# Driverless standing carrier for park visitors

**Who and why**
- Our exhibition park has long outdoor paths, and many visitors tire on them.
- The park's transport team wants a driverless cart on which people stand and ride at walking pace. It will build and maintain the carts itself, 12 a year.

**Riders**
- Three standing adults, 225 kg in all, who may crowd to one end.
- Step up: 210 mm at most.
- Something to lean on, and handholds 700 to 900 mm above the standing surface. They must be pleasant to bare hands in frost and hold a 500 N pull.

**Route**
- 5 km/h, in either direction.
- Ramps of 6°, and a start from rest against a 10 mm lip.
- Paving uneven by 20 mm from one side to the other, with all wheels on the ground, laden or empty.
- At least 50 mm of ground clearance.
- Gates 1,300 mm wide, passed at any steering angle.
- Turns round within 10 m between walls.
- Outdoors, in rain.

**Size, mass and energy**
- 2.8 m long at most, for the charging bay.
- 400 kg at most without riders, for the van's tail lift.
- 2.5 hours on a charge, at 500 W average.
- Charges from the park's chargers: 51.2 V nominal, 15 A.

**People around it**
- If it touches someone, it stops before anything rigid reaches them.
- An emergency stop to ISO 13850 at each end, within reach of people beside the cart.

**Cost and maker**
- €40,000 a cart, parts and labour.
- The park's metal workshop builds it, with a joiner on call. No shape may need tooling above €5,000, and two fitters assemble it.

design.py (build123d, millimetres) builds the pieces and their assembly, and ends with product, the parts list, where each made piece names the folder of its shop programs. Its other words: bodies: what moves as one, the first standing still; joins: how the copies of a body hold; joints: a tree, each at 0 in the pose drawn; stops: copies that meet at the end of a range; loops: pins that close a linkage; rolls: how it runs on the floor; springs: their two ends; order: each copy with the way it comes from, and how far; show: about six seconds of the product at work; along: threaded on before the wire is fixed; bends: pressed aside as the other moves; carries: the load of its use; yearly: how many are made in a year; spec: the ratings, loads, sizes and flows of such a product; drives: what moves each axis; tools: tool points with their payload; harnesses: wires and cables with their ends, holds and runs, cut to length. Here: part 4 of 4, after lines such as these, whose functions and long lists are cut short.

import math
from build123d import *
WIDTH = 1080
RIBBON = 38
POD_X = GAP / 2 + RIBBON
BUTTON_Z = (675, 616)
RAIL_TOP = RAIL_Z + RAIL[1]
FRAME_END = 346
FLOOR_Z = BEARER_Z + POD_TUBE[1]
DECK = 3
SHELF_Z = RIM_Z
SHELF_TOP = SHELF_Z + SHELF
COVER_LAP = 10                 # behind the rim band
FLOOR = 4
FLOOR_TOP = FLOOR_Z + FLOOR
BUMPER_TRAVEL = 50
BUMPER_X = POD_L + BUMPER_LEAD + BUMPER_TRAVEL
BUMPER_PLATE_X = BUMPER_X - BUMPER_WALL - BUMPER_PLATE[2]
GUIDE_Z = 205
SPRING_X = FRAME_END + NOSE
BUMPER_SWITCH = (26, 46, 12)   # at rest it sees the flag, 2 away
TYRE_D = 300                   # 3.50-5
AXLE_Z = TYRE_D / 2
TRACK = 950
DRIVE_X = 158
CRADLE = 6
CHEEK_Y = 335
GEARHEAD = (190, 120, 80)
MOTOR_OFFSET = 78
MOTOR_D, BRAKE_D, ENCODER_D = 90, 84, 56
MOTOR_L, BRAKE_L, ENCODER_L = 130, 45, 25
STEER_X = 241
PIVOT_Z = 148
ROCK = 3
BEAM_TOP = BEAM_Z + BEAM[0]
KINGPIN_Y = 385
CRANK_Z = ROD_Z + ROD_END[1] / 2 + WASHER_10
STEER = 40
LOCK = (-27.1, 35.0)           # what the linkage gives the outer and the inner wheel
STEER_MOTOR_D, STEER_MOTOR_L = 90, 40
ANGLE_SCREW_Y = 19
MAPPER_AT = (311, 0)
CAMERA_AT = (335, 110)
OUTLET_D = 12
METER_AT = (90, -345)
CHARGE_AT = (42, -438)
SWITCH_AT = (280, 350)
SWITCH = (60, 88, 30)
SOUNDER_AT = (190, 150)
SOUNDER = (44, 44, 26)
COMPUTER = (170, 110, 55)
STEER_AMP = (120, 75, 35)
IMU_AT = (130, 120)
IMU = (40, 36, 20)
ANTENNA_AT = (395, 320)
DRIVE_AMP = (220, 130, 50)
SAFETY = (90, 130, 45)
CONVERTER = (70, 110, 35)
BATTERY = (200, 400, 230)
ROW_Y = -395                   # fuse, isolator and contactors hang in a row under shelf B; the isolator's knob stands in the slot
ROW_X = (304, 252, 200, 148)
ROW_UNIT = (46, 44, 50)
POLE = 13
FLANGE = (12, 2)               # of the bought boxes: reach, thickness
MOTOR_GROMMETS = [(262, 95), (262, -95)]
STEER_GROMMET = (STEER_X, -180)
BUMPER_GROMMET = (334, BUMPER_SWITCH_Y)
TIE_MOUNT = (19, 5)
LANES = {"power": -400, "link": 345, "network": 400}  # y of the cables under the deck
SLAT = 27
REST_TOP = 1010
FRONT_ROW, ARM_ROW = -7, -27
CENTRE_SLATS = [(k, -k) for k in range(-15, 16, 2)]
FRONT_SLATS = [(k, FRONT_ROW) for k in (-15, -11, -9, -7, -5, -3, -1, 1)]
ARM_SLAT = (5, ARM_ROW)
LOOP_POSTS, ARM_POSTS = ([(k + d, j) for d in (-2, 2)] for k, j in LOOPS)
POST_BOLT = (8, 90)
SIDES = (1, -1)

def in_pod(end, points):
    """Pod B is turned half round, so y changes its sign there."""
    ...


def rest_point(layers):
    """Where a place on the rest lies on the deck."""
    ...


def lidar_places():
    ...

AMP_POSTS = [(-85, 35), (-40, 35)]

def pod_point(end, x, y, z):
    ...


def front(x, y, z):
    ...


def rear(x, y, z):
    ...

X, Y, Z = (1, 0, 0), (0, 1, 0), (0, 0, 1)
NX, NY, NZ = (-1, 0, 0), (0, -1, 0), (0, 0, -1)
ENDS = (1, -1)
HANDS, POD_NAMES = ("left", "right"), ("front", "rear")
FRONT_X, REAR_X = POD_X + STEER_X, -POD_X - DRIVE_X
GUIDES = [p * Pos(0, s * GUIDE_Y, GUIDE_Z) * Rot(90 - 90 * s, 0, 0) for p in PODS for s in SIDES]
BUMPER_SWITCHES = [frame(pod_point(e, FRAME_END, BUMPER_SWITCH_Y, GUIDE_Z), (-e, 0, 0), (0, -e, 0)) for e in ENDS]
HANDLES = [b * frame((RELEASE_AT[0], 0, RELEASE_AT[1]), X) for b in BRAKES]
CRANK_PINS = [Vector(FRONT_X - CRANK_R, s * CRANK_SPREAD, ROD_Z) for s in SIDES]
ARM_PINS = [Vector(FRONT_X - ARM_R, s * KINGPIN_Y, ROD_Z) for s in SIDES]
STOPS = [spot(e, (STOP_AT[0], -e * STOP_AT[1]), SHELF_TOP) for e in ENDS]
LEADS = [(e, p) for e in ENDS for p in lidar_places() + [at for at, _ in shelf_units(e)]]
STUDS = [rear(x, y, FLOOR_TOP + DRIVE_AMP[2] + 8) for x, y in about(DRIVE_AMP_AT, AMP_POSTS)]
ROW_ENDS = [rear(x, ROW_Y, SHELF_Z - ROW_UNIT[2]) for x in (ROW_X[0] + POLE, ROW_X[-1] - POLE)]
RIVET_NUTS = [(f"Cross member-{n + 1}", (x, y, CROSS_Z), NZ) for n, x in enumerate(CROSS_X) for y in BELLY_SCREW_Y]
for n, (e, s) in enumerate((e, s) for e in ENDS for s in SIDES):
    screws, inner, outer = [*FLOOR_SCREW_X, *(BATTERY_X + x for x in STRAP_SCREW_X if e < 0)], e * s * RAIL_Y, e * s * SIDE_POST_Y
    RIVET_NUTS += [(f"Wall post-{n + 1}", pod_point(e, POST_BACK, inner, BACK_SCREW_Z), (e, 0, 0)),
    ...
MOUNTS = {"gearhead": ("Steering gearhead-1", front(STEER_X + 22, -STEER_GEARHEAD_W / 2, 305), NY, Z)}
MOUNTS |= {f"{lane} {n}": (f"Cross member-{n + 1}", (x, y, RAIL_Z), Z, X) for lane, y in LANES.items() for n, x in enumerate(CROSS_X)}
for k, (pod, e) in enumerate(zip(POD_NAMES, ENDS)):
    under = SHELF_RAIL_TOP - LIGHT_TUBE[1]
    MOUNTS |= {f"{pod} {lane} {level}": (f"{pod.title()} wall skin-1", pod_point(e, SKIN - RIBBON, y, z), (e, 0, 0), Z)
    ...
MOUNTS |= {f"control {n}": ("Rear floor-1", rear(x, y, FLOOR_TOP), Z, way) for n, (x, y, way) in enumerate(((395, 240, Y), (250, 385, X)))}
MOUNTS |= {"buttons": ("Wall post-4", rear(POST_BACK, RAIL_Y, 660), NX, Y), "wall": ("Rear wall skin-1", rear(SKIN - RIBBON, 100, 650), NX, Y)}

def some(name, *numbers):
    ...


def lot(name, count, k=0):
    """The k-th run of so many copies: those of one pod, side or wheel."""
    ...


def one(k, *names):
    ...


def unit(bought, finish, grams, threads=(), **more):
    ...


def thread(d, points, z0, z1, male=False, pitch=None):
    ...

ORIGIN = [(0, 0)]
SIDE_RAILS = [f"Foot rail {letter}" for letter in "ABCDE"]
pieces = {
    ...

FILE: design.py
    "Antenna": unit("LTE antenna with M6 stud", "black plastic", 40, thread(6, ORIGIN, 0, -11, True)),
    "Steering amplifier": unit("brushless servo amplifier 48 V 10 A, CAN", "#2d5f9a paint", 350),
    "Drive amplifier": unit("two-channel brushless amplifier 48 V 2 x 40 A, CAN, safe torque off, ramp-stop input, precharge, braking resistor, fused 10 A outlet",
                            "#2d5f9a paint", 1700, thread(6, in_pod(-1, AMP_POSTS), DRIVE_AMP[2] + 8, DRIVE_AMP[2] + 20, True)),
    "Safety controller": unit("two-channel safety controller, PL e, 24 V 7 W, with speed monitor for two encoders, watchdog, timed stop and two safe brake outputs 2 A",
                              "#e0b81c plastic", 400),
    "Converter": unit("DC-DC converter 48 V to 24 V, limited to 7.5 A", "aluminium", 450),
    "Main fuse": unit("fuse holder with 60 A 80 V fuse", "black plastic", 90, thread(6, [(POLE, 0), (-POLE, 0)], 50, 36)),
    "Isolator": unit("battery isolator switch with panel seal, two poles, 60 V, 100 A and 10 A", "#6e1713 plastic", 130, thread(6, [(POLE, 0), (-POLE, 0)], 50, 36)),
    "Contactor": unit("contactor 60 V 100 A with mirror contact, coil 24 V 3 W", "dark grey plastic", 200, thread(6, [(POLE, 0), (-POLE, 0)], 50, 36)),
    "Battery": unit("LiFePO4 battery 51.2 V 40 Ah with BMS protection, thermistor, isolated CAN port, one-way fused 20 A charge port and fused 7.5 A outlet",
                    "#2b3036 plastic", 20000),
    "Slat dowel": unit("beech dowel 10 x 50", "beech", 2.7, material="beech"),
    "Row dowel": unit("beech dowel rod 10 x 540", "beech", 29, material="beech"),
    "Arm dowel": unit("beech dowel 10 x 80", "beech", 4.3, material="beech"),
    "Cross dowel": unit("cross dowel nut M8, 12 x 25", "stainless steel", 17, thread(POST_BOLT[0], ORIGIN, -5, 5), material="stainless steel 304"),
}

# ---------------------------------------------------------------- bodies
def wheel_copies(k):
    return one(k, "Tyre", "Tyre valve", "Wheel rim", "Hub cap") + lot("Rim nut", 3, k) + lot("Wheel bolt", 3, k)


bodies = {
    "frame": lot("Deck rail", 4),
    "beam": one(0, "Steering beam", "Pivot tube", "Motor stand", "Motor plate", "Steering gearhead", "Steering motor", "Steering encoder", "Tie mount")
    + [c for n in ("Pivot bush", "Rock stop", "Spring post", "Spring seat", "Kingpin", "Kingpin spacer", "Pin washer", "Pin nut", "Stop screw", "Stop nut", "Encoder screw") for c in lot(n, 2)]
    + [c for n in ("Fork lug", "Kingpin collar", "Kingpin bearing cone", "Gearhead screw") for c in lot(n, 4)] + lot("Kingpin shim", 6),
    "crank": one(0, "Steering crank", "Steering shaft", "Crank screw", "Encoder magnet") + lot("Crank bolt", 2)
    + some("Rod end ball", 1, 3) + some("Ball shim", 1, 3),
}
for k, (hand, pod) in enumerate(zip(HANDS, POD_NAMES)):
    bodies[f"{hand} drive wheel"] = (wheel_copies(k) + one(k, "Drive hub", "Drive shaft", "Gearhead output", "Axle washer", "Axle nut")
                                     + lot("Key", 2, k) + lot("Wheel bearing inner", 2, k))
    bodies[f"{hand} knuckle"] = (one(k, "Knuckle", "Steering arm", "Hub spacer", "Arm bolt", "Arm nut") + one(k + 2, "Axle washer", "Axle nut")
                                 + one(2 * k + 1, "Rod end ball", "Ball shim") + lot("Arm screw", 4, k) + lot("Kingpin bearing cup", 2, k)
                                 + lot("Kingpin seal", 2, k) + lot("Wheel bearing inner", 2, k + 2))
    bodies[f"{hand} tie rod"] = one(k, "Tie rod") + lot("Rod end", 2, k) + lot("Rod nut", 2, k)
    bodies[f"{hand} free wheel"] = wheel_copies(k + 2) + one(k, "Free hub") + one(k + 2, "Circlip") + lot("Wheel bearing outer", 2, k + 2)
    bodies[f"{pod} bumper"] = ([f"{pod.title()} bumper-1"] + one(k, "Bumper plate") + lot("Bumper screw", 4, k)
                               + [c for n in ("Guide pin", "Guide pin screw", "Stop ring", "Switch flag", "Flag screw") for c in lot(n, 2, k)])
    bodies[f"{pod} stop button"] = one(k, "Emergency stop button")
bodies["rear bumper"] += ["Kerb feeler-1"] + lot("Feeler screw", 2)

# ---------------------------------------------------------------- joins
joins = []


def join(how, firsts, seconds):
    joins.extend([a, b, how] for a in firsts for b in seconds)


WALL_SKINS = ["Front wall skin-1", "Rear wall skin-1"]
join("weld", lot("Deck rail", 4), lot("Cross member", 4))
join("weld", lot("Deck rail", 2), lot("Deck bearer", 6))
join("weld", lot("Edge band", 2), WALL_SKINS + lot("Counter band", 2))
join("glue", ["Deck plate-1"], lot("Deck rail", 4) + lot("Deck bearer", 6) + lot("End bearer", 2) + ["Tread grid-1"])  # laid flat in polyurethane, which isn't drawn
join("weld", ["Drive cradle-1"], lot("Cradle web", 2))
join("weld", ["Steering cradle-1"], lot("Steering web", 2) + lot("Cheek rib", 4))
join("weld", ["Steering beam-1"], lot("Fork lug", 4) + lot("Rock stop", 2) + lot("Spring post", 2) + ["Pivot tube-1", "Motor stand-1"])
join("weld", ["Motor stand-1"], ["Motor plate-1"])
join("press", lot("Pivot bush", 2), ["Pivot tube-1"])
join("glue", ["Encoder magnet-1"], ["Crank screw-1"])
for k, rail in enumerate((0, 1, 1, 0)):
    skin = [WALL_SKINS[k // 2]]
    for n, post, arm in ((k, "Wall post", "Counter arm"), (k + 4, "Side post", "Side arm")):
        join("weld", one(k, post), one(rail + n // 4 * 2, "Deck rail") + lot("Corner rib", 2, n) + one(k // 2, "Shelf rail"))
        join("weld", one(k, arm), lot("Corner rib", 2, n))
        join("press", one(n, "Tube plug"), one(n, "Floor arm"))
        join("glue", one(n, "Wall bond"), one(k, post) + skin)
        join("glue", one(n, "Counter bond"), one(k, arm) + skin)
        join("glue", one(n, "Band bond"), one(k, "Cross member") + one(n // 4, "Edge band"))
    join("glue", one(k, "Post sealant"), one(k, "Side post") + one(rail, "Edge band"))
    join("glue", one(k, "Cover seal"), one(k, "Side post"))
    join("weld", one(k, "Counter bearer"), lot("Counter arm", 2, k // 2))
    join("glue", one(k + 8, "Counter bond"), one(k, "Counter bearer") + skin)
    join("weld", lot("Frame gusset", 2, k), one(rail, "Deck rail") + one(k, "Wall post", "Pod bearer"))
    join("weld", one(k, "Pod bearer"), one(k, "Wall post") + lot("Cradle pad", 2, k) + lot("Floor arm", 2, k) + one(k // 2, "Nose plate"))
    join("weld", one(k, "Shelf arm"), one(k // 2, "Shelf rail", "Nose rail"))
    join("press", one(k, "Tyre valve"), one(k, "Wheel rim"))
    join("press", one(k, "Hub cap"), one(k % 2, "Drive hub" if k < 2 else "Free hub"))
for k, pod in enumerate(POD_NAMES):
    shelf = [f"{pod.title()} shelf-1"]
    join("weld", one(k, "Anchor plate", "Arm anchor plate"), some("Deck rail", 2 - k, 4 - k))
    join("weld", one(k, "End bearer"), some("Frame gusset", 4 * k + 2, 4 * k + 3))
    join("weld", one(k, "Spring post"), one(k, "Spring seat"))
    join("weld", [WALL_SKINS[k]], one(k, "Counter band"))
    join("glue", one(k, "Sill bond"), one(k, "Sill panel") + one(k + 2, "Deck rail"))
    join("weld", one(k, "Rim band"), one(k, "Rim top"))
    join("press", lot("Standoff", 4, k) + lot("Shelf stud", 8, k), shelf)
    join("glue", one(k, "Slot sealant"), one(k, "Back skin") + shelf)
    join("glue", one(k, "Floor seal"), [f"{pod.title()} floor-1"])
    join("press", lot("Wheel bearing inner", 2, k), one(k, "Drive shaft"))
    join("press", lot("Wheel bearing outer", 2, k + 2), one(k, "Free hub"))
    join("press", lot("Kingpin bearing cup", 2, k) + one(2 * k, "Kingpin seal"), one(k, "Knuckle"))
    join("press", one(2 * k + 1, "Kingpin seal"), one(k, "Steering arm"))
    join("press", one(k, "Lip seal"), one(k, "Bearing housing"))
for n, (e, _) in enumerate(LEADS):
    join("press", one(n, "Lead seal"), ["Front shelf-1" if e > 0 else "Rear shelf-1"])
join("glue", ["Battery pad-1"], ["Battery strap-1"])
join("glue", ["Trim strip-1"], ["Pod cover-2"])
for n, (host, *_) in enumerate(RIVET_NUTS):
    join("crimp", one(n, "Rivet nut"), [host])  # it is upset behind the wall
for n, (host, *_) in enumerate(MOUNTS.values()):
    join("glue", one(n, "Tie mount"), [host])

# The rest is glued layer to layer: each upright to the foot rails beside it, and to its ledges.
# It is varnished as a whole after gluing, though each piece lists the coat
foot_rails = {k: f"Middle foot rail-{n + 1}" for n, k in enumerate((-2, 0, 2))}
uprights = dict(zip(lot("Centre slat", 16), CENTRE_SLATS))
for h, s in enumerate(SIDES):
    foot_rails |= {s * k: c for k, c in zip((-16, -14, -12, -10, -8, 4, 6), one(h, *SIDE_RAILS) + lot("Long foot rail", 2, h))}
    uprights |= {c: (s * k, s * j) for c, (k, j) in zip(lot("Front slat", 8, h) + lot("Loop post", 2, h) + one(h, "Arm post A", "Arm post B", "Arm slat"),
                                                        FRONT_SLATS + LOOP_POSTS + ARM_POSTS + [ARM_SLAT])}
standing = {at: copy for copy, at in uprights.items()}
for copy, (k, j) in uprights.items():
    join("glue", [copy], [foot_rails[n] for n in (k - 1, k + 1) if n in foot_rails and (abs(j) != -ARM_ROW or abs(n) in (4, 6))])
    if abs(j) != -ARM_ROW and abs(k) < 17:
        join("glue", [copy], ["Low ledge-1"])
for n, copy in enumerate(lot("Front slat", 16)):
    join("glue", one(n, "Slat dowel"), [copy, "Low ledge-1"])
for h, s in enumerate(SIDES):
    at = lambda *places: [standing[s * k, s * j] for k, j in places]
    join("glue", one(2 * h, "Loop bar"), at(*LOOP_POSTS))
    join("glue", one(2 * h + 1, "Loop bar"), at(*ARM_POSTS))
    join("glue", one(h, "Ledge bearer"), at((-17, FRONT_ROW), (-15, FRONT_ROW), (-15, 15)) + ["Low ledge-1"])
    join("glue", one(h, "Arm bearer"), at((3, ARM_ROW), ARM_SLAT, (3, -3), (5, -5)) + one(h, "High ledge"))
    join("glue", one(h, "High ledge"), at(ARM_SLAT, (7, ARM_ROW), (5, -5), (7, -7)))
    join("glue", one(16 + h, "Slat dowel"), one(h, "Arm slat", "High ledge"))
    join("glue", one(h, "Row dowel"), at(*FRONT_SLATS, *LOOP_POSTS) + [foot_rails[s * k] for k in range(-16, 3, 2)])
    join("glue", one(h, "Arm dowel"), at(ARM_SLAT) + lot("Long foot rail", 2, h))


# ---------------------------------------------------------------- joints
def hinge(name, on, moves, at, axis, **more):
    return {"name": name, "type": "hinge", "on": on, "moves": moves, "at": list(at), "axis": axis, **more}


joints = [hinge("rock", "frame", "beam", (FRONT_X, 0, PIVOT_Z), X, range=[-ROCK, ROCK]),
          hinge("steering", "beam", "crank", (FRONT_X, 0, CRANK_Z), Z, range=[-STEER, STEER])]  # the stop screws are set 2 degrees further out
for k, (hand, s) in enumerate(zip(HANDS, SIDES)):
    joints += [hinge(f"{hand} drive wheel", "frame", f"{hand} drive wheel", (REAR_X, s * TRACK / 2, AXLE_Z), Y),
               hinge(f"{hand} kingpin", "beam", f"{hand} knuckle", (FRONT_X, s * KINGPIN_Y, AXLE_Z), Z, range=sorted(s * a for a in LOCK)),
               hinge(f"{hand} tie rod", "crank", f"{hand} tie rod", CRANK_PINS[k], Z),  # a ball joint, which the linkage swings 44 degrees each way
               hinge(f"{hand} free wheel", f"{hand} knuckle", f"{hand} free wheel", (FRONT_X, s * TRACK / 2, AXLE_Z), Y)]
for k, (pod, e) in enumerate(zip(POD_NAMES, ENDS)):
    joints += [{"name": f"{pod} bumper", "type": "slide", "on": "frame", "moves": f"{pod} bumper", "at": [e * (POD_X + FRAME_END), 0, GUIDE_Z],
                "axis": [-e, 0, 0], "range": [0, BUMPER_TRAVEL]},
               {"name": f"{pod} stop button", "type": "slide", "on": "frame", "moves": f"{pod} stop button", "at": list(STOPS[k].position),
                "axis": NZ, "range": [0, 4], "holds_by": one(k, "Stop switch", "Emergency stop button")}]


# ---------------------------------------------------------------- order of assembly
def put(names, way=None, travel=40):
    return {"put": names, "from": way, "travel": travel} if way else {"put": names}


def lead_in(names, *moves):
    return {"put": names, "path": moves}


def inject(names):
    return {"put": names, "in_place": "poured"}


def group(name, *steps):
    return {"group": name, "steps": list(steps)}


def fit(name, places, *hosts):
    """The small parts on these pieces, a step for each way that they face."""
    ways = {}
    for n, (host, _, way, *_) in enumerate(places):
        if host.startswith(hosts):
            ways.setdefault(way, []).append(f"{name}-{n + 1}")
    return [put(names, way, 30) for way, names in ways.items()]


def stick(*hosts):
    return fit("Tie mount", MOUNTS.values(), *hosts)


def bearing(n):
    return one(n, "Wheel bearing inner", "Wheel bearing outer")


def taper(n):
    return one(n, "Kingpin bearing cone", "Kingpin bearing cup")  # the cup is pressed and the cone laid in, one after the other


def both(steps):
    """The steps for each pod, or for each side."""
    return [step for k, s in enumerate(SIDES) for step in steps(k, s)]


def pod_frame_steps(k, e):
    out = (e, 0, 0)
    return [put(lot("Wall post", 2, k) + lot("Side post", 2, k), out), put(lot("Pod bearer", 2, k), out),
            *[put(lot("Frame gusset", 4, k)[n::2], (0, e * s, 0)) for n, s in enumerate(SIDES)], put(one(k, "End bearer"), Z),
            put(lot("Cradle pad", 4, k), NZ), put(lot("Floor arm", 4, k), Z), put(one(k, "Nose plate"), out),
            put(one(k, "Shelf rail"), out), put(lot("Shelf arm", 2, k), out), put(one(k, "Nose rail"), out),
            put(lot("Corner rib", 4, k) + lot("Corner rib", 4, k + 2), Z, 80), put(lot("Counter arm", 2, k) + lot("Side arm", 2, k), Z),
            put(lot("Counter bearer", 2, k), Z)]


def pod_fitting_steps(k, e):
    out, back, pod = (e, 0, 0), (-e, 0, 0), POD_NAMES[k].title()
    floor = [put(["Small grommet-1", "Steering grommet-1"], Z), put(one(0, "Computer", "Steering amplifier", "Inertial sensor", "Antenna"), Z),
             put(["Antenna nut-1"], NZ)] if e > 0 else [
        put(["Small grommet-2"] + lot("Motor grommet", 2), Z), put(one(0, "Drive amplifier", "Safety controller", "Converter"), Z)]
    feeler = [put(["Kerb feeler-1"], back), put(lot("Feeler screw", 2), back)] * k
    return [*[put(lot("Tube plug", 2, 2 * k + n), (0, e * s, 0)) for n, s in enumerate(SIDES)],
            put(lot("Guide bush", 2, k), back, 90), put(lot("Guide bush screw", 8, k), back), put(lot("Bumper stop", 2, k), out),
            put(one(k, "Bumper switch"), back), put(lot("Bumper switch screw", 2, k), back), put(lot("Bumper spring", 2, k), out, 90),
            group(f"{pod} slider", put(one(k, "Bumper plate")), put(lot("Guide pin", 2, k), back), put(lot("Guide pin screw", 2, k), out), *feeler),
            put([f"@{pod} slider"], out, 190), *[put(lot(name, 2, k), back) for name in ("Stop ring", "Switch flag", "Flag screw")],
            group(f"{pod} tray", put([f"{pod} floor-1"]), put(one(k, "Floor seal"), Z), *stick(f"{pod} floor"), *floor, put(lot("Unit screw", 6, k), Z, 60)),
            lead_in([f"@{pod} tray"], (0, 0, 10), (500 * e, 0, 0)), put(lot("Floor screw", 8, k), Z),
            put(lot("Cover post", 4, k), NZ, 15), put(lot("Cover post nut", 4, k), Z, 120),
            put(one(k, "Back skin"), out, 500), put(lot("Back skin screw", 4, k), out), put(lot("Lining screw", 4, k), NZ)]


def drive_steps(k, s):
    out, back = (0, s, 0), (0, -s, 0)
    return [put(one(k, "Drive gearhead", "Gearhead output", "Drive motor", "Drive brake", "Drive encoder"), NZ, 160),
            group(f"{HANDS[k]} shaft", put(one(k, "Drive shaft")), put(bearing(2 * k), back, 110), put(bearing(2 * k + 1), out, 110), put(lot("Key", 2, k), Z)),
            group(f"{HANDS[k]} cartridge", put(one(k, "Bearing housing")), put([f"@{HANDS[k]} shaft"], back, 190), put(one(k, "Circlip"), back, 90),
                  put(one(k, "Lip seal"), out, 70)),
            put([f"@{HANDS[k]} cartridge"], out, 100), put(lot("Housing bolt", 4, k), out), put(one(k, "Drive hub"), out, 80),
            put(one(k, "Axle washer"), out), put(one(k, "Axle nut"), out), put(one(k, "Brake release handle"), list(HANDLES[k].z_axis.direction))]


def knuckle_steps(k, s):
    out = (0, s, 0)
    return [group(f"{HANDS[k]} knuckle", put(one(k, "Knuckle")), put(taper(2 * k), Z, 80), put(one(k, "Kingpin spacer"), Z, 60), put(one(3 * k + 1, "Kingpin shim"), Z),
                  put(taper(2 * k + 1), Z), put(one(k, "Steering arm"), Z), put(lot("Arm screw", 4, k), Z),
                  *[put(one(2 * k + n, name), way) for name in ("Kingpin seal", "Kingpin collar") for n, way in enumerate((NZ, Z))],
                  put(one(3 * k, "Kingpin shim"), NZ), put(one(3 * k + 2, "Kingpin shim"), Z)),
            put([f"@{HANDS[k]} knuckle"], out, 80), put(one(k, "Kingpin"), Z, 140), put(one(k, "Pin washer"), NZ), put(one(k, "Pin nut"), NZ),
            group(f"{HANDS[k]} hub", put(one(k, "Free hub")), put(bearing(2 * k + 5), (0, -s, 0), 70), put(one(k, "Hub spacer"), (0, -s, 0), 60),
                  put(bearing(2 * k + 4), (0, -s, 0)), put(one(k + 2, "Circlip"), (0, -s, 0))),
            put([f"@{HANDS[k]} hub"], out, 90), put(one(k + 2, "Axle washer"), out), put(one(k + 2, "Axle nut"), out)]


def tie_rod_steps(k, s):
    out = (ARM_PINS[k] - CRANK_PINS[k]).normalized()
    ends = [step for n, way in ((2 * k, -out), (2 * k + 1, out)) for step in (put(one(n, "Rod nut"), list(way)), put(one(n, "Rod end", "Rod end ball"), list(way)))]
    return [group(f"{HANDS[k]} tie rod", put(one(k, "Tie rod")), *ends), put(one(2 * k, "Ball shim"), NZ), put([f"@{HANDS[k]} tie rod"], NZ), put(one(k, "Crank bolt"), NZ)]


def sensor_steps(k, e):
    out, pod = (500 * e, 0, 0), POD_NAMES[k].title()
    row = [put(one(0, "Main fuse", "Isolator") + lot("Contactor", 2), NZ), put(some("Unit screw", *range(13, 21)), NZ, 60),
           put(lot("Busbar", 3), NZ), put(lot("Terminal screw", 6), NZ)] * k
    return [group(f"{pod} rim", put(one(k, "Rim band")), put(one(k, "Rim top"), Z)), lead_in([f"@{pod} rim"], (0, 0, 1), out),
            group(f"{pod} shelf", put([f"{pod} shelf-1"]), put(lot("Standoff", 4, k), Z), put(lot("Shelf stud", 8, k), Z, 50), *row),
            lead_in([f"@{pod} shelf"], (0, 0, 62), out),  # bedded in sealant, as are the screws through it; that isn't drawn
            put(lot("Shelf washer", 8, k), NZ), put(lot("Shelf nut", 8, k), NZ), inject(one(k, "Slot sealant")),
            lead_in(one(k, "Stop switch", "Emergency stop button"), (0, 0, 39), (0, -130 * e, 0)), put(one(k, "Stop switch nut"), NZ),
            *[lead_in(one(n, "Corner lidar", "Lidar cap"), (0, 0, 14), out) for n in (2 * k, 2 * k + 1)], put(lot("Lidar screw", 4, k), NZ, 80),
            lead_in(one(k, "Mapping lidar", "Mapping lidar window", "Mapping lidar lid"), (0, 0, 14), out), lead_in(one(k, "Camera"), (0, 0, 14), out),
            put(lot("Sensor screw", 4, k), NZ, 80), put(one(k, "Interface board"), NZ), put(lot("Board screw", 4, k), NZ),
            put(one(k, "Network switch", "Warning sounder"), NZ, 80), put(lot("Switch screw", 4, k), NZ, 80)]


def closing_steps(k, e):
    """The covers go on last: four screws from below open a pod for service."""
    pod, out = POD_NAMES[k].title(), (e, 0, 0)
    trimmed = [group("Rear cover", put(["Pod cover-2"]), put(["Trim strip-1"], NZ, 200))] * k
    return [put([f"{pod} bumper-1"], out, 260), put(lot("Bumper screw", 4, k), out), put(lot("Cover seal", 2, k), out), *trimmed,
            lead_in(["@Rear cover" if k else "Pod cover-1"], (0, 0, -COVER_LAP - 1), (500 * e, 0, 0)), put(lot("Cover screw", 4, k), NZ, 60)]


def wheel_steps(k, s):
    out = (0, s, 0)
    return [step for n in (k, k + 2) for step in (group(f"wheel {n + 1}", put(one(n, "Wheel rim", "Tyre", "Tyre valve")), put(lot("Rim nut", 3, n), out)),
                                                  put([f"@wheel {n + 1}"], out, 120), put(lot("Wheel bolt", 3, n), out), put(one(n, "Hub cap"), out))]


def loop_steps(h, s):
    along, front = (list(rest_point(way) * s / SLAT) for way in ((1, 0), (0, -1)))
    back = [-v for v in along]
    loops = [step for n, (first, second) in enumerate((lot("Loop post", 2, h), one(h, "Arm post A", "Arm post B")), 2 * h) for step in (
        group(f"loop {n + 1}", put([first]), put(one(n, "Loop bar"), along), put([second], along)), put([f"@loop {n + 1}"], front))]
    return [put(one(h, "Arm dowel"), along, 100), *loops, put(one(h, "Row dowel"), back, 560),
            put(one(h, "Post screw", "Cross dowel"), back, 60), put(one(h + 2, "Post screw", "Cross dowel"), along, 60)]


order = [
    put(lot("Cross member", 4)), put(lot("Deck rail", 4), Z), put(lot("Deck bearer", 6), Z),
    *both(pod_frame_steps), put(lot("Anchor plate", 2) + lot("Arm anchor plate", 2), Z),
    *fit("Rivet nut", RIVET_NUTS, "Cross member", "Wall post", "Side post", "Counter arm", "Side arm", "Pod bearer", "Floor arm"),
    *stick("Cross member", "Shelf rail", "Nose rail", "Wall post"), *both(pod_fitting_steps),
    group("drive cradle", put(["Drive cradle-1"]), put(lot("Cradle web", 2), NZ, 230)), put(["@drive cradle"], NZ, 240),
    group("steering cradle", put(["Steering cradle-1"]), put(lot("Steering web", 2), NZ, 200), put(lot("Cheek rib", 2), NX), put(lot("Cheek rib", 2, 1), X),
          put(lot("Rubber spring", 2), NZ), put(lot("Spring nut", 2), Z)), put(["@steering cradle"], NZ, 240),
    put(lot("Cradle washer", 8), NZ), put(lot("Cradle bolt", 8), NZ), *both(drive_steps),
    group("steering axle",
          put(["Steering beam-1"]), put(["Pivot tube-1"], X, 200), put(some("Fork lug", 1, 3), NZ), put(some("Fork lug", 2, 4), Z), put(lot("Rock stop", 2), Z),
          put(lot("Spring post", 2), Z), put(lot("Spring seat", 2), Z), put(["Motor stand-1"], X), put(["Motor plate-1"], Z),
          put(["Pivot bush-1"], X), put(["Pivot bush-2"], NX), put(["Steering encoder-1"], NX), put(lot("Encoder screw", 2), Z, 20),
          *both(knuckle_steps), put(some("Ball shim", 2, 4), Z),
          group("steering drive", put(one(0, "Steering gearhead", "Steering shaft", "Steering motor")), put(["Steering crank-1"], NZ), put(["Crank screw-1"], NZ),
                put(["Encoder magnet-1"], NZ), *stick("Steering gearhead"), *both(tie_rod_steps)),
          lead_in(["@steering drive"], (0, 0, 5), (-120, 0, 0)), put(lot("Gearhead screw", 4), Z),
          put(lot("Arm bolt", 2), Z), put(lot("Arm nut", 2), NZ), put(lot("Stop nut", 2), X), put(lot("Stop screw", 2), X)),
    put(["@steering axle"], NZ, 320), put(["Pivot pin-1"], X, 280), put(["Pin washer-3"], NX, 25), put(["Pin nut-3"], NX, 25),
    group("ribbon", put(["Edge band-1"]), put(WALL_SKINS, NY), put(["Edge band-2"], NY), put(["Counter band-1"], X, 160), put(["Counter band-2"], NX, 160),
          *stick(*WALL_SKINS)),
    put(lot("Counter bond", 12), Z), put(["@ribbon"], Z, 920),  # lowered on its welding jig, which stays until the beads have cured
    inject(lot("Wall bond", 8) + lot("Band bond", 8)), inject(lot("Sill bond", 2) + lot("Post sealant", 4)),
    put(["Deck plate-1"], Z, 800), put(["Sill panel-1"], Y), put(["Sill panel-2"], NY), put(["Tread grid-1"], Z, 800),
    put(["Start button-1", "Request button-1"], X), put(lot("Button nut", 2), NX), *both(sensor_steps),
    *[lead_in([name], (0, 0, 14), (0, -230, 0)) for name in ("Battery meter-1", "Charge socket-1")],
    put(lot("Sensor screw", 4, 2), NZ, 80), put(lot("Lead seal", len(LEADS)), NZ, 80),
    group("battery", put(["Battery tray-1"]), put(["Battery-1"], Z),
          group("strap", put(["Battery strap-1"]), put(["Battery pad-1"], NZ, 250)), put(["@strap"], Z, 260)),
    lead_in(["@battery"], (0, 0, 55), (-500, 0, 0)), put(lot("Strap screw", 4), Z, 110),
    put(lot("Terminal nut", 2), Z, 20), put(lot("Lug screw", 2), NZ, 20),
    group("rest",
          put(list(foot_rails.values())), put(lot("Centre slat", 16) + lot("Front slat", 16) + lot("Arm slat", 2), Z), put(lot("Slat dowel", 18), Z),
          put(lot("Ledge bearer", 2), Z, 320), put(["Low ledge-1"], Z, 280), put(lot("Arm bearer", 2), Z, 190), put(lot("High ledge", 2), Z, 160), *both(loop_steps)),
    put(["@rest"], Z, 800),
    *[lead_in(lot(name, 5, h), (0, 0, 55), (-200 * s, 0, 0), (0, -300 * s, 0)) for name in ("Rest washer", "Rest bolt") for h, s in enumerate(SIDES)],
    put(lot("Post washer", 4), NZ), put(lot("Post bolt", 4), NZ, 110),
    put(["Belly skin-1"], NZ, 350), put(lot("Belly screw", 12), NZ), put(some("Belly screw", 13, 14), X), put(some("Belly screw", 15, 16), NX),
    *both(wheel_steps), *both(closing_steps),
]

# ---------------------------------------------------------------- wiring
# Traction, 51.2 V, 40 A: battery - 60 A fuse - isolator - two contactors in series - drive amplifier.
#   The drive amplifier feeds each drive motor (17 A) and its encoder by a cable of their own,
#   and the steering amplifier from its 10 A outlet; that feeds the steering motor (5 A), its Hall sensors and the steering encoder.
# Control, 24 V, 6.2 A: the battery's 7.5 A outlet - the isolator's second pole - converter - rear board - link cable - front board - computer.
#   Each board feeds its pod's three lidars, bumper switch, sounder and network switch, which powers the camera;
#   the rear one also the safety controller (3 A fuse) and the battery meter (250 mA fuse).
# Stop: the safety controller reads two channels each from the stop buttons, both bumper switches and each pod's corner lidars, over plain tracks
#   of the boards, and by cables of their own the encoders' safe outputs, the brakes' release switches, the charge socket's interlock
#   and the contactors' mirror contacts. It alone feeds the contactor coils (0.13 A each),
#   the amplifier's two torque-off inputs and the brakes (24 V, 0.85 A each); the amplifier can only ask for their release.
#   Stop button: the amplifier is told by wire to ramp down at 1 m/s2 (1 m from 5 km/h), and after 1.5 s all outputs drop, whatever it does.
#   Bumper, a charging plug in the socket, or a brake released by hand: all outputs drop at once, and the start button resets only when that has ended.
#   Speed: 5 km/h only while both corner lidars of the leading pod find 1.5 m clear. Otherwise the wheels must follow that ramp down to 0.3 m/s (1.15 m).
#   A wheel that runs faster, or 0.2 s without the computer's heartbeat, which the rear board passes on, drops all outputs.
# CAN, at 250 kbit/s, joins computer, boards, amplifiers, battery and meter. The sounder of the leading pod warns before the cart moves off, and while it runs.
harnesses = []


def port(copy, by, at, out, row=X):
    return {"on": copy, "by": by, "at": at, "out": out, "row": row}


def header(k, ref, **more):
    return {"board": f"Interface board-{k + 1}", "ref": ref, **more}


def ties(d, *names):
    """Cable ties on the named mounts, round a bundle so thick."""
    return {name: {"tie": f"Tie mount-{n + 1}", "at": list(Vector(at) + Vector(way) * (TIE_MOUNT[1] + d / 2)), "along": along}
            for n, (name, (_, at, way, along)) in enumerate(MOUNTS.items()) if name in names}


def cable(kind, d, a="a", b="b", cores=None, amps=0.2):
    return {"kind": kind, "d": d, "from": a, "to": b, **({"cores": cores} if cores else {"amps": amps})}


def cores(nets, colours, amps, first=1):
    """Pin to pin; at the cable's second end they start from the given pin."""
    return [[net, str(n + 1), str(n + first), colour, amps] for n, (net, colour) in enumerate(zip(nets.split(), colours.split()))]


def harness(name, ends, runs, holds=None, after="Strap screw-1", **content):
    harnesses.append({"name": name, "after": after, "ends": ends, "holds": holds or {}, "runs": runs, **content})


def lead(name, a, b, way, content, holds=None, **more):
    """One cable from end to end."""
    harness(name, {"a": a, "b": b}, [["a", *way, "b"]], holds, cables=[content], **more)


def network_port(k, n):
    x, y = SWITCH_AT[0] + (17, -8)[n // 3], SWITCH_AT[1] + 28 * (n % 3 - 1)
    return port(f"Network switch-{k + 1}", "RJ45", pod_point(ENDS[k], x, y, SHELF_Z - SWITCH[2]), NZ)


def on_top(copy, end, size):
    return lambda by, x, y: port(copy, by, pod_point(end, x, y, FLOOR_TOP + size[2]), Z)


DIN_47100 = "white brown green yellow grey pink blue red"
CAN = cores("CANH CANL GND", DIN_47100, 0.05)
LEAD_Z = SHELF_TOP - 12
computer, drive_amp, steer_amp = on_top("Computer-1", 1, COMPUTER), on_top("Drive amplifier-1", -1, DRIVE_AMP), on_top("Steering amplifier-1", 1, STEER_AMP)
safety, converter = on_top("Safety controller-1", -1, SAFETY), on_top("Converter-1", -1, CONVERTER)


def supply(amps, plus="+24V", first=1):
    return cores(f"{plus} GND", "red black", amps, first)


def battery_port(by, x, z):
    return port("Battery-1", by, rear(x, -BATTERY[1] / 2, z), NY)


def outlet(copy, end, at, side=0, by="lead"):
    """A lead or socket under a shelf; where a unit has two leads, they lie side by side."""
    return port(copy, by, pod_point(end, at[0] + side * OUTLET_D / 4, at[1], LEAD_Z), NZ)


def through_floor(copy, end, at):
    return {"grommet": {"by": copy, "at": pod_point(end, *at, FLOOR_Z + FLOOR / 2), "along": Z}}


# Traction
harness("Battery", {"battery": battery_port("SB50", 200, 590), "fuse": port("Main fuse-1", "ring M6", ROW_ENDS[0], Y, NZ),
                    "amplifier": port("Drive amplifier-1", "ring M6", STUDS[1], NY, Z)},
        [{"via": ["battery", 55, "fork"], "cover": "sleeve"}, ["fork", 250, "fuse"], ["fork", 230, "amplifier"]],
        {"fork": {"at": rear(200, -285, 590), "along": Y}},
        wires=[["BAT+", "battery.1", "fuse.1", "10 mm2 silicone red", 40], ["GND", "battery.2", "amplifier.1", "10 mm2 silicone black", 40]])
harness("Switched plus", {"a": port("Contactor-2", "ring M6", ROW_ENDS[1], X, NZ), "b": port("Drive amplifier-1", "ring M6", STUDS[0], X, Z)},
        [["a", 385, "b"]], wires=[["DRIVE+", "a.1", "b.1", "10 mm2 silicone red", 40]])

for k, (hand, s) in enumerate(zip(HANDS, SIDES)):
    x, y, tail = DRIVE_X + MOTOR_OFFSET, (-420, -350)[k], CHEEK_Y - CRADLE - GEARHEAD[2] - MOTOR_L
    disc = tail - BRAKE_L - ENCODER_L / 2
    units = {"motor": ("motor", "lead", 0, tail + 13, MOTOR_D), "brake": ("brake", "M8 4", 0, tail - BRAKE_L / 2, BRAKE_D),
             "encoder": ("encoder", "M8 8", -8, disc, ENCODER_D), "speed": ("encoder", "M8 5", 8, disc, ENCODER_D)}
    ends = {name: port(f"Drive {on}-{k + 1}", by, rear(x + off, s * at, AXLE_Z + round(math.sqrt(d ** 2 / 4 - off ** 2), 1)), Z)
            for name, (on, by, off, at, d) in units.items()}
    plugs = (drive_amp("MR60", 265, y), safety("Micro-Fit 2x2", 335, (-80, -180)[k]), drive_amp("Micro-Fit 2x4", 235, y), safety("Nano-Fit 2x2", 360, (-100, -150)[k]))
    ends |= {f"{name} plug": {**plug, "fitted_in_place": name == "motor", "keyed": f"coloured sleeves on the {hand} side"} for name, plug in zip(units, plugs)}
    trunk, above, fork = ((160, (505, 145, 505, 185), (275, 10, 500)),
                          (111, (235, 105, 235, 165), (262, -150, 470)))[k]
    harness(f"{hand.title()} drive", ends,
            [*([name, length, "grommet"] for name, length in zip(units, (200, 170, 192, 190))), {"via": ["grommet", trunk, "fork"], "cover": "braid"},
             *(["fork", length, f"{name} plug"] for name, length in zip(units, above))],
            through_floor(f"Motor grommet-{k + 1}", -1, MOTOR_GROMMETS[k]) | {"fork": {"at": rear(*fork), "along": (0, -1, 1)}},
            cables=[cable("3x2.5 cable", 8.5, "motor", "motor plug", cores("U V W", "brown black grey", 17)),
                    cable("4x0.34 cable", 5.2, "brake", "brake plug", cores("BRAKE+ BRAKE- TEST NOT_RELEASED", "brown white blue black", 0.85)),
                    cable("8x0.14 screened cable", 5.4, "encoder", "encoder plug", cores("+5V 0V A B Z HU HV HW", DIN_47100, 0.1)),
                    cable("4x0.14 screened cable", 4.4, "speed", "speed plug", cores("VSPEED GND SPEED_A SPEED_B", DIN_47100, 0.03))])

# Steering
motor_port = lambda by, x: port("Steering motor-1", by, front(STEER_X + x, -round(math.sqrt((STEER_MOTOR_D / 2) ** 2 - x ** 2), 1), 338), NY)
harness("Steering", {"motor": motor_port("M12 power 4", -10) | {"fitted_in_place": True}, "hall": motor_port("M8 5", 10),
                     "encoder": port("Steering encoder-1", "lead", front(STEER_X + 7, FLANGE[0] / 2 - ANGLE_SCREW_Y, BEAM_TOP + 4.5), NY)}
        | {f"{name} plug": {**steer_amp(by, x, -385), "fitted_in_place": True} for name, by, x in (("motor", "MR30", 195), ("hall", "JST XH 5", 220), ("encoder", "JST PH 3", 245))},
        [["motor", 120, "grommet"], ["hall", 140, "grommet"], ["encoder", 175, front(255, -80, 225), front(262, -77, 265), "gearhead", 175, "grommet"],
         {"via": ["grommet", 185, "fork"], "cover": "braid"}, *(["fork", 125, f"{name} plug"] for name in ("motor", "hall", "encoder"))],
        ties(3.4, "gearhead") | through_floor("Steering grommet-1", 1, STEER_GROMMET) | {"fork": {"at": front(225, -300, 485), "along": Y}},
        cables=[cable("3x0.75 robot cable", 5.6, "motor", "motor plug", cores("U V W", "brown black grey", 5)),
                cable("5x0.14 screened robot cable", 4.4, "hall", "hall plug", cores("+5V 0V HU HV HW", DIN_47100, 0.03)),
                cable("3x0.14 robot cable", 3.4, "encoder", "encoder plug", cores("+5V 0V ANGLE", DIN_47100, 0.03))])

# Under the deck
LATER = {"after": "Strap screw-1"}
LINK = [["+24V", "1", "1", "red 0.75 mm2", 2.8], ["GND", "10", "10", "black 0.75 mm2", 2.8], ["CANH", "2", "2", "white", 0.05], ["CANL", "11", "11", "brown", 0.05],
        ["FEED1>IN1", "3", "4", "green", 0.02], ["FEED2>IN2", "12", "13", "yellow", 0.02], ["IN1>OUT1", "4", "5", "grey", 0.02], ["IN2>OUT2", "13", "14", "pink", 0.02],
        ["FAR1>BUMP1", "7", "6", "blue", 0.02], ["FAR2>BUMP2", "16", "15", "violet", 0.02],
        ["FAR_FIELD1>FIELD1", "9", "8", "orange", 0.02], ["FAR_FIELD2>FIELD2", "18", "17", "turquoise", 0.02]]
for lane, a, first, last, b, content in (
        ("power", drive_amp("XT30", 85, -425), [225, rear(30, -405, 530)], [305, front(60, -390, 540)], steer_amp("XT30", 155, -400), cable("2x1 cable", 6.2, cores=supply(5, "STEER+"))),
        ("link", header(1, "J2"), [350], [350], header(0, "J2"), cable("12x0.34 screened twisted-pair cable", 8.5, cores=LINK)),
        ("network", network_port(1, 4), [450, rear(130, 400, 600)], [450, front(130, 400, 600)], network_port(0, 4), cable("Cat6", 5.5))):
    names = [f"rear {lane} high", f"rear {lane} low", *(f"{lane} {n}" for n in range(4)), f"front {lane} low", f"front {lane} high"]
    bends = [pod_point(e, -50, LANES[lane], 135) for e in ENDS]
    lead(f"Deck {lane}", a | LATER, b | LATER,
         [*first, names[0], 232, names[1], 210, bends[1], names[2], 408, names[3], 408, names[4], 408, names[5], 210, bends[0], names[6], 232, names[7], *last],
         content, ties(content["d"], *names), after="@ribbon")

# In each pod
for k, (pod, e) in enumerate(zip(POD_NAMES, ENDS)):
    at, title, rail = lambda *p: pod_point(e, *p), pod.title(), [f"{pod} outer {n}" for n in range(4)]
    near, near_supply = (outlet(f"Corner lidar-{2 * k + 1}", e, lidar_places()[0], s) for s in SIDES)
    sensors = {"lidar": outlet(f"Corner lidar-{2 * k + 2}", e, lidar_places()[1]), "mapper": outlet(f"Mapping lidar-{k + 1}", e, MAPPER_AT, by="M12 8"),
               "camera": outlet(f"Camera-{k + 1}", e, CAMERA_AT, by="M8 4")}
    harness(f"{title} sensors", sensors | {f"{name} plug": network_port(k, n) for n, name in enumerate(sensors)} | {"board": header(k, "J11")},
            [["lidar", 325, at(290, -430, 715), rail[0], 226, rail[1], 246, rail[2], 71, rail[3], 200, at(345, 315, 690), "lidar plug"],
             ["mapper", 245, at(345, 55, 690), rail[2]], ["camera", 190, at(350, 150, 705), rail[3]],
             [rail[3], 220, at(345, 335, 685), "mapper plug"], [rail[3], 240, at(345, 360, 685), "camera plug"],
             [rail[3], 370, at(340, 305, 670), at(210, 330, 690), "board"]],
            ties(7, *rail[:2]) | ties(9.5, rail[2]) | ties(10.5, rail[3]),
            cables=[cable("Cat6", 4, name, f"{name} plug") for name in sensors]
            + [cable("3x0.25 cable", 4.3, "lidar", "board", cores("VSCAN GND FIELD1", "brown blue black", 0.2)),
               cable("2x0.25 cable", 3.6, "mapper", "board", supply(0.35, "VSCAN", 4))])
    lead(f"{title} corner lidar", near, network_port(k, 5), [210, at(245, 430, 690)], cable("Cat6", 4))
    lead(f"{title} corner lidar supply", near_supply, header(k, "J12"), [210, at(190, 420, 720)],
         cable("3x0.25 cable", 4.3, cores=cores("VSCAN GND FIELD2", "brown blue black", 0.2)))
    lead(f"{title} network supply", header(k, "J3"), port(f"Network switch-{k + 1}", "pluggable 3.81 2", at(256, 322, SHELF_Z - SWITCH[2]), NZ, Y),
         [300, at(165, 335, 665)], cable("2x0.75 cable", 5.5, cores=supply(0.35)))
    lead(f"{title} sounder", port(f"Warning sounder-{k + 1}", "lead", at(SOUNDER_AT[0], SOUNDER_AT[1] + 16, SHELF_Z - SOUNDER[2]), NZ), header(k, "J13"),
         [(260, 215)[k], at(170, 250, 725)], cable("2x0.25 cable", 3.6, cores=cores("VAUX SOUND", "red black", 0.02)))
    floor = [f"{pod} floor 0", f"{pod} floor 1", f"{pod} post"]
    lead(f"{title} bumper", port(f"Bumper switch-{k + 1}", "lead", list((BUMPER_SWITCHES[k] * Pos(0, BUMPER_SWITCH[1] - BUMPER_SWITCH[0] / 2, 7)).position), Z, Y),
         header(k, "J5", fitted_in_place=True), [150, "grommet", 180, at(330, 225, 425), floor[0], 192, floor[1], 215, floor[2], (300, 270)[k]],
         cable("4x0.25 cable", 4.5, cores=cores("VAUX BUMP1 GND BUMP2", "brown black blue white", 0.03)),
         ties(4.5, *floor) | through_floor(f"Small grommet-{k + 1}", e, BUMPER_GROMMET))

STOP_CORES = cores("IN1 OUT1 IN2 OUT2", DIN_47100, 0.02)
STOP_PORTS = [port(f"Stop switch-{k + 1}", "lead", list((place * Pos(0, 0, -34)).position), NZ) for k, place in enumerate(STOPS)]

# Front pod
rail = [f"front inner {n}" for n in range(3)]
harness("Front control", {"stop": STOP_PORTS[0], "stop plug": header(0, "J4"), "amplifier": steer_amp("JST XH 3", 155, -365), "can": header(0, "J6", keyed="either CAN socket")},
        [["stop", 285, front(60, -380, 705), rail[0], 216, rail[1], 216, rail[2], 240, front(70, 295, 710), "stop plug"],
         ["amplifier", 435, front(50, -330, 660), rail[0]], [rail[2], 255, front(35, 330, 715), "can"]], ties(8, *rail),
        cables=[cable("4x0.25 cable", 4.5, "stop", "stop plug", STOP_CORES), cable("3x0.25 screened cable", 4.8, "amplifier", "can", CAN)])
lead("Computer supply", header(0, "J1"), computer("pluggable 5.08 2", 135, 345), [335], cable("2x0.75 cable", 5.5, cores=supply(1.8)))
lead("Computer CAN", header(0, "J7", keyed="either CAN socket"), computer("pluggable 3.81 3", 140, 420), [340], cable("3x0.25 screened cable", 4.8, cores=CAN))
lead("Computer network", network_port(0, 3), computer("RJ45", 235, 380), [300], cable("Cat6", 4))
lead("Inertial sensor", port("Inertial sensor-1", "USB-C", front(IMU_AT[0], IMU_AT[1] + IMU[1] / 2, FLOOR_TOP + IMU[2] / 2), Y), computer("USB-A", 195, 350),
     [280, front(150, 245, 450), front(180, 315, 505)], cable("USB cable", 3.5))
lead("Antenna", port("Antenna-1", "lead", front(ANTENNA_AT[0] - 13, ANTENNA_AT[1], FLOOR_TOP + 8), NX, Y), computer("SMA", 270, 350),
     [210, front(330, 325, 430), front(300, 340, 495)], cable("coax", 2.8, amps=0.01))

# Rear pod
rail = [f"rear inner {n}" for n in range(3)]
lead("Rear stop", STOP_PORTS[1], header(1, "J4"), [150, rear(112, 415, 715)], cable("4x0.25 cable", 4.5, cores=STOP_CORES))
harness("Rear CAN", {"amplifier": drive_amp("JST XH 3", 115, -435), "battery": battery_port("JST XH 3", 85, 595), "meter": outlet("Battery meter-1", -1, METER_AT),
                     "amplifier plug": header(1, "J6", keyed="either CAN socket"), "battery plug": header(1, "J7", keyed="either CAN socket"), "meter plug": header(1, "J14")},
        [["amplifier", 440, rear(30, -340, 690), rail[0], 216, rail[1], 216, rail[2], 185, rear(35, 280, 725), "amplifier plug"],
         ["battery", 260, rear(45, -290, 680), rail[0]], [rail[2], 200, rear(50, 275, 720), "battery plug"],
         ["meter", 185, rear(55, -310, 735), rail[0]], [rail[2], 215, rear(65, 270, 715), "meter plug"]], ties(9.7, *rail),
        cables=[cable("3x0.25 screened cable", 4.8, name, f"{name} plug", CAN) for name in ("amplifier", "battery")]
        + [cable("4x0.14 screened cable", 4.4, "meter", "meter plug", cores("CANH CANL GND VMETER", DIN_47100, 0.05))])
harness("Control supply", {"battery": battery_port("XT30", 215, 545), "converter": converter("pluggable 5.08 2", 365, 10),
                           "isolator": {**port("Isolator-1", "spade 4.8", rear(ROW_X[1], ROW_Y + 16, SHELF_Z - ROW_UNIT[2] + 4), NZ), "pitch": 9}},
        [{"via": ["battery", 85, "fork"], "cover": "braid"}, {"via": ["fork", 385, rear(365, -100, 560), "converter"], "cover": "braid"}, ["fork", 260, rear(305, -290, 610), "isolator"]],
        {"fork": {"at": rear(270, -260, 560), "along": X}},
        wires=[["AUX+", "battery.1", "isolator.1", "0.75 mm2 red", 3.3], ["+48V", "isolator.2", "converter.1", "0.75 mm2 red", 3.3],
               ["GND", "battery.2", "converter.2", "0.75 mm2 black", 3.3]])
# The plug at the board has ten ways a row, so that it can't be swapped with the deck link's
SAFETY_INPUTS = [[net, pin, pin if int(pin) < 10 else next_pin, *((f"{colour} 0.5 mm2", 2.3) if net in ("VSAFE", "GND") else (colour, amps))]
                 for net, pin, next_pin, colour, amps in cores(
    "VSAFE FEED1 OUT1 BUMP1 FAR1 FIELD1 FAR_FIELD1 START ALIVE GND FEED2 OUT2 BUMP2 FAR2 FIELD2 FAR_FIELD2 RUN",
    "red white brown green yellow white-green white-yellow grey white-grey black pink blue violet orange brown-green yellow-brown turquoise", 0.02, 2)]
harness("Rear control", {"converter": converter("JST VH 2", 365, 90), "safety": safety("Micro-Fit 2x9", 390, -80), "supply": header(1, "J1"), "inputs": header(1, "J8")},
        [["converter", 195, "control 0", 235, "control 1", 475, "supply"], ["safety", 385, rear(405, 40, 485), "control 0"], ["control 1", 440, "inputs"]],
        ties(12.4, "control 0", "control 1"),
        cables=[cable("2x0.75 cable", 5.5, "converter", "supply", supply(6.2)), cable("18x0.25 cable", 8.7, "safety", "inputs", SAFETY_INPUTS)])
lead("Torque off", safety("Micro-Fit 2x3", 365, -185), drive_amp("Micro-Fit 2x3", 205, -385), [375, rear(300, -290, 540)],
     cable("5x0.25 cable", 5, cores=cores("STO1 STO2 RAMP_STOP RELEASE GND", DIN_47100, 0.03)))
contactors = {f"k{n}": port(f"Contactor-{n}", "lead", rear(ROW_X[n + 1], ROW_Y + 16, SHELF_Z - ROW_UNIT[2] + 4), NZ) for n in (1, 2)}
harness("Contactors and interlock", contactors | {"socket": outlet("Charge socket-1", -1, CHARGE_AT, 1), "safety": safety("Micro-Fit 2x5", 392, -165)},
        [["k1", 145, "fork"], ["k2", 180, "fork"], ["socket", 320, rear(110, -370, 690), "fork"], {"via": ["fork", 315, "safety"], "cover": "braid"}],
        {"fork": {"at": rear(260, -310, 650), "along": (-1, 1, -1)}},
        cables=[cable("4x0.25 cable", 4.5, f"k{n}", "safety", cores(f"COIL{n}+ COIL{n}- TEST{n} MIRROR{n}", DIN_47100, 0.13, 4 * n - 3)) for n in (1, 2)]
        + [cable("2x0.25 cable", 3.6, "socket", "safety", cores("TEST3 NO_CHARGER", DIN_47100, 0.02, 9))])
lead("Charging", outlet("Charge socket-1", -1, CHARGE_AT, -1), battery_port("XT60", 60, 575), [350], cable("2x2.5 cable", 8, cores=supply(15, "CHARGE+")))
buttons = {name: port(f"{name.title()} button-1", "lead", rear(20 - RIBBON, 0, z), NX, Y) for name, z in zip(("start", "request"), BUTTON_Z)}
harness("Wall buttons", buttons | {"board": header(1, "J9", fitted_in_place=True)},
        [["start", 130, rear(5, 30, 670), "wall", 160, "buttons", 240, rear(70, 310, 680), "board"], ["request", 135, rear(5, 30, 625), "wall"]],
        ties(6.8, "wall", "buttons"),
        cables=[cable("3x0.14 cable", 3.4, name, "board", cores(f"VAUX {name.upper()} LAMP{n + 1}", DIN_47100, 0.02, 3 * n + 1)) for n, name in enumerate(buttons)])

RIDERS_KG = 225
WHEEL_SPEED = round(5e6 / 3600 / (math.pi * TYRE_D) * 360)  # 5 km/h

product = {
    "name": "Autonomous standing carrier cart, outdoor mobile robot",
    "yearly": 12,
    "pieces": pieces,
    "bodies": bodies,
    "joins": joins,
    "joints": joints,
    "loops": [{"between": [f"{hand} tie rod", f"{hand} knuckle"], "type": "ball", "at": list(pin)} for hand, pin in zip(HANDS, ARM_PINS)],
    "stops": [{"joint": "rock", "at": s * ROCK, "between": [f"Rock stop-{k + 1}", "Steering cradle-1"]} for k, s in enumerate(SIDES)]
    + [stop for k, pod in enumerate(POD_NAMES) for stop in (
        {"joint": f"{pod} bumper", "at": 0, "between": one(2 * k, "Stop ring", "Guide bush")},
        {"joint": f"{pod} bumper", "at": BUMPER_TRAVEL, "between": one(k, "Bumper plate") + one(2 * k, "Bumper stop")},
        *[{"joint": f"{pod} stop button", "at": at, "between": one(k, "Emergency stop button", "Stop switch")} for at in (0, 4)])],
    "springs": [{"copy": f"Bumper spring-{n + 1}", "from": ["frame", list((g * Pos(SPRING_X, 0, 0)).position)],
                 "to": [f"{POD_NAMES[n // 2]} bumper", list((g * Pos(BUMPER_PLATE_X, 0, 0)).position)]} for n, g in enumerate(GUIDES)],
    "bends": [one(k, "Rubber spring", "Spring seat") for k in range(2)],
    "rolls": {"along": X, "wheels": [[f"{hand} {kind} wheel", f"Tyre-{2 * n + k + 1}"] for n, kind in enumerate(("drive", "free")) for k, hand in enumerate(HANDS)]},
    "drives": [{"joint": f"{hand} drive wheel", "by": one(k, "Drive gearhead", "Gearhead output"), "rated": 64, "peak": 128, "speed": WHEEL_SPEED, "brake": True}
               for k, hand in enumerate(HANDS)]
    + [{"joint": "steering", "by": ["Steering gearhead-1", "Steering shaft-1"], "rated": 100, "peak": 150, "speed": 35}],
    # Three riders stand round the rest; their mass is given at the middle of the deck
    "tools": [{"on": "Deck plate-1", "at": [0, 0, RAIL_TOP + DECK], "payload_kg": RIDERS_KG}],
    "carries": [{"on": ["Deck plate-1"], "newtons": round(RIDERS_KG * 9.81)}],
    "harnesses": harnesses,
    "order": order,
    "show": [{"move": {"roll": 1200}, "seconds": 1.6}, {"move": {"steering": STEER}, "seconds": 1.2}, {"move": {"steering": -STEER}, "seconds": 2.3},
             {"move": {"steering": 0}, "seconds": 1.2}, {"move": {"roll": 0}, "seconds": 1.6}],
    "spec": {"size": [2 * (POD_X + BUMPER_X), WIDTH, REST_TOP], "grams": 340000, "volts": 51.2, "watts": 500, "run_hours": 2.5, "use": "vehicle, outdoor"},
}
